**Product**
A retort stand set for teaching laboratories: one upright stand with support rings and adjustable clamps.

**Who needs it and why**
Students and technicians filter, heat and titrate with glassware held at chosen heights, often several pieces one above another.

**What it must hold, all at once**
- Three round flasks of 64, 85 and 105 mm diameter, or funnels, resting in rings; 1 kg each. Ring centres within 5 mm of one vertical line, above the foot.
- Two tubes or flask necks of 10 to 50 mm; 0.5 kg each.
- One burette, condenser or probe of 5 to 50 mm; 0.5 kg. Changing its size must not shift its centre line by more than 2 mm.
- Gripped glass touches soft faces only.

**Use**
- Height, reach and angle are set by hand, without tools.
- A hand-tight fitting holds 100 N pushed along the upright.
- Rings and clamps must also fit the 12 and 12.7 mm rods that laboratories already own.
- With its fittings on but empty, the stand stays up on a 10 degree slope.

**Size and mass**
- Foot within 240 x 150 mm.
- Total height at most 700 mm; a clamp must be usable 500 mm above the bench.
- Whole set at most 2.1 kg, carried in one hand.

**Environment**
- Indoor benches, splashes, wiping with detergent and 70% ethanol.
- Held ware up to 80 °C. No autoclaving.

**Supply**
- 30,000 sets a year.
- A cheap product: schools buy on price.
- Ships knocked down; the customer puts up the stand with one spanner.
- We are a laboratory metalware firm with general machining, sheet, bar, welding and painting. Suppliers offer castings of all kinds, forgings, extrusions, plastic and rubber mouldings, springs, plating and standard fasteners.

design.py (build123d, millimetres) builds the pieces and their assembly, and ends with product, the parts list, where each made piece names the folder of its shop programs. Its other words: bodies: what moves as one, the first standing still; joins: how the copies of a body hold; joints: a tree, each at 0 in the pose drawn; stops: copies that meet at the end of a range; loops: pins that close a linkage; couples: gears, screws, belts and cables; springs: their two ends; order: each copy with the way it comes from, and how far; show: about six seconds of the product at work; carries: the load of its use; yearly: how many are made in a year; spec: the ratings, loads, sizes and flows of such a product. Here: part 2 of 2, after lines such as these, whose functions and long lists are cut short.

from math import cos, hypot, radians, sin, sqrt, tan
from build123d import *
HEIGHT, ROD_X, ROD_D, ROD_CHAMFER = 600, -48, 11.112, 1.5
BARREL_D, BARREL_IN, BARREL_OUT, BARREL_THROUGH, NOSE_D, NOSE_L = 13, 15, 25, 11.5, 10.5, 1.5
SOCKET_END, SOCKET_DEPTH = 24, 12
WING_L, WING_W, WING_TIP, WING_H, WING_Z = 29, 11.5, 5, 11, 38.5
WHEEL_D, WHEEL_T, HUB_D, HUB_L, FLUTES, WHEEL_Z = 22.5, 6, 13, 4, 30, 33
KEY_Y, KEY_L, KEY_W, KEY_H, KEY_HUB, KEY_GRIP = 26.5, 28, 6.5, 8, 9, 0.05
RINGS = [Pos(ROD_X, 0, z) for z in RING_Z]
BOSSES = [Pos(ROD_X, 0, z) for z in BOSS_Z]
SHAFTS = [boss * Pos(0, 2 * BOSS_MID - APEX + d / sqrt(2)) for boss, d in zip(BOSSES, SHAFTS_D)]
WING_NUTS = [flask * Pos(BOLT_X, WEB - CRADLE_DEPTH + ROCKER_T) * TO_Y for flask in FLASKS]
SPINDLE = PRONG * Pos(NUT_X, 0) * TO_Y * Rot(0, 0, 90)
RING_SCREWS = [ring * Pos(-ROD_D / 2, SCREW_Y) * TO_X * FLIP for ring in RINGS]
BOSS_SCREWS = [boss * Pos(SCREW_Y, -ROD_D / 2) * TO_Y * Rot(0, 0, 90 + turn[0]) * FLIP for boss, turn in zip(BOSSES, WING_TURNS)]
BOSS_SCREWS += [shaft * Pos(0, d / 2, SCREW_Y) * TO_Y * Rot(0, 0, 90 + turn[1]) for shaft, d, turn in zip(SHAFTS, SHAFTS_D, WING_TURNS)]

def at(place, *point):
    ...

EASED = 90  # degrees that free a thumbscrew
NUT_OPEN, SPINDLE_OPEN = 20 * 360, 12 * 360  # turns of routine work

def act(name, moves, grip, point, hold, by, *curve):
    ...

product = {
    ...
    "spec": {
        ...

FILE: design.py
        "acts": [
            act("loosen a ring", "ring screw 1", "Round knob-1", at(RING_SCREWS[0], 0, 0, WHEEL_Z + HUB_L + 3), "Ring body-1", [["Ring screw-1", "Rod-1"], "thread friction"], [0, 350], [20, 60], [40, 5], [EASED, 5]),
            act("raise a ring", "ring 1.slide", "Ring body-1", at(RINGS[0], SOCKET_END - 5), "Base-1", [["Ring body-1", "Rod-1"]], [0, 1.2], [2, 1], [40, 1]),
            act("tighten a ring", "ring screw 1", "Round knob-1", at(RING_SCREWS[0], 0, 0, WHEEL_Z + HUB_L + 3), "Ring body-1", [["Ring screw-1", "Rod-1"], "thread friction"], [EASED, 5], [40, 5], [20, 90], [0, 450]),
            act("loosen a boss screw", "rod screw 1", "Wing knob-1", at(BOSS_SCREWS[0], 0, 0, WING_Z + 5), "Boss head-1", [["Boss screw-1", "Rod-1"], "thread friction"], [0, 550], [20, 100], [40, 6], [EASED, 6]),
            act("raise a clamp", "boss 1.slide", "Boss head-1", at(BOSSES[0], 0, 5 - BARREL_OUT), "Base-1", [["Boss head-1", "Rod-1"]], [0, 2], [2, 1.7], [100, 1.7]),
            act("tighten a boss screw", "rod screw 1", "Wing knob-1", at(BOSS_SCREWS[0], 0, 0, WING_Z + 5), "Boss head-1", [["Boss screw-1", "Rod-1"], "thread friction"], [EASED, 6], [40, 6], [20, 150], [0, 700]),
            act("set a clamp's reach", "clamp 1.slide", "Flask shaft-1", at(SHAFTS[0], -30), "Boss head-1", [["Flask shaft-1", "Boss head-1"]], [0, 0.3], [2, 0.2], [25, 0.3]),
            act("open flask jaws", "wing nut 1", "Wing nut-1", at(WING_NUTS[0], 0, 0, 7), "Base-1", ["Jaw spring-1", ["Wing nut-1", "Rocker-1"], "liners on the glass"], [0, 150], [180, 8], [NUT_OPEN, 3]),
            act("close flask jaws", "wing nut 1", "Wing nut-1", at(WING_NUTS[0], 0, 0, 7), "Base-1", ["Jaw spring-1", ["Wing nut-1", "Rocker-1"], "liners on the glass"], [NUT_OPEN, 3], [180, 8], [0, 200]),
            act("open the prongs", "spindle", "Prong knob-1", at(SPINDLE, 0, 0, KEY_Y + 4), "Base-1", ["thread friction", "sleeves on the glass"], [0, 100], [90, 5], [SPINDLE_OPEN, 5]),
            act("close the prongs", "spindle", "Prong knob-1", at(SPINDLE, 0, 0, KEY_Y + 4), "Base-1", ["thread friction", "sleeves on the glass"], [SPINDLE_OPEN, 5], [90, 5], [0, 200]),
            {"act": "lift", "mate": "bench", "grip": "Rod-1", "at": [ROD_X, 0, HEIGHT / 2], "from": 0, "to": 50, "by": [], "curve": [[0, 0], [1, 19], [50, 19]], "source": "worked"},
        ],
    },
}
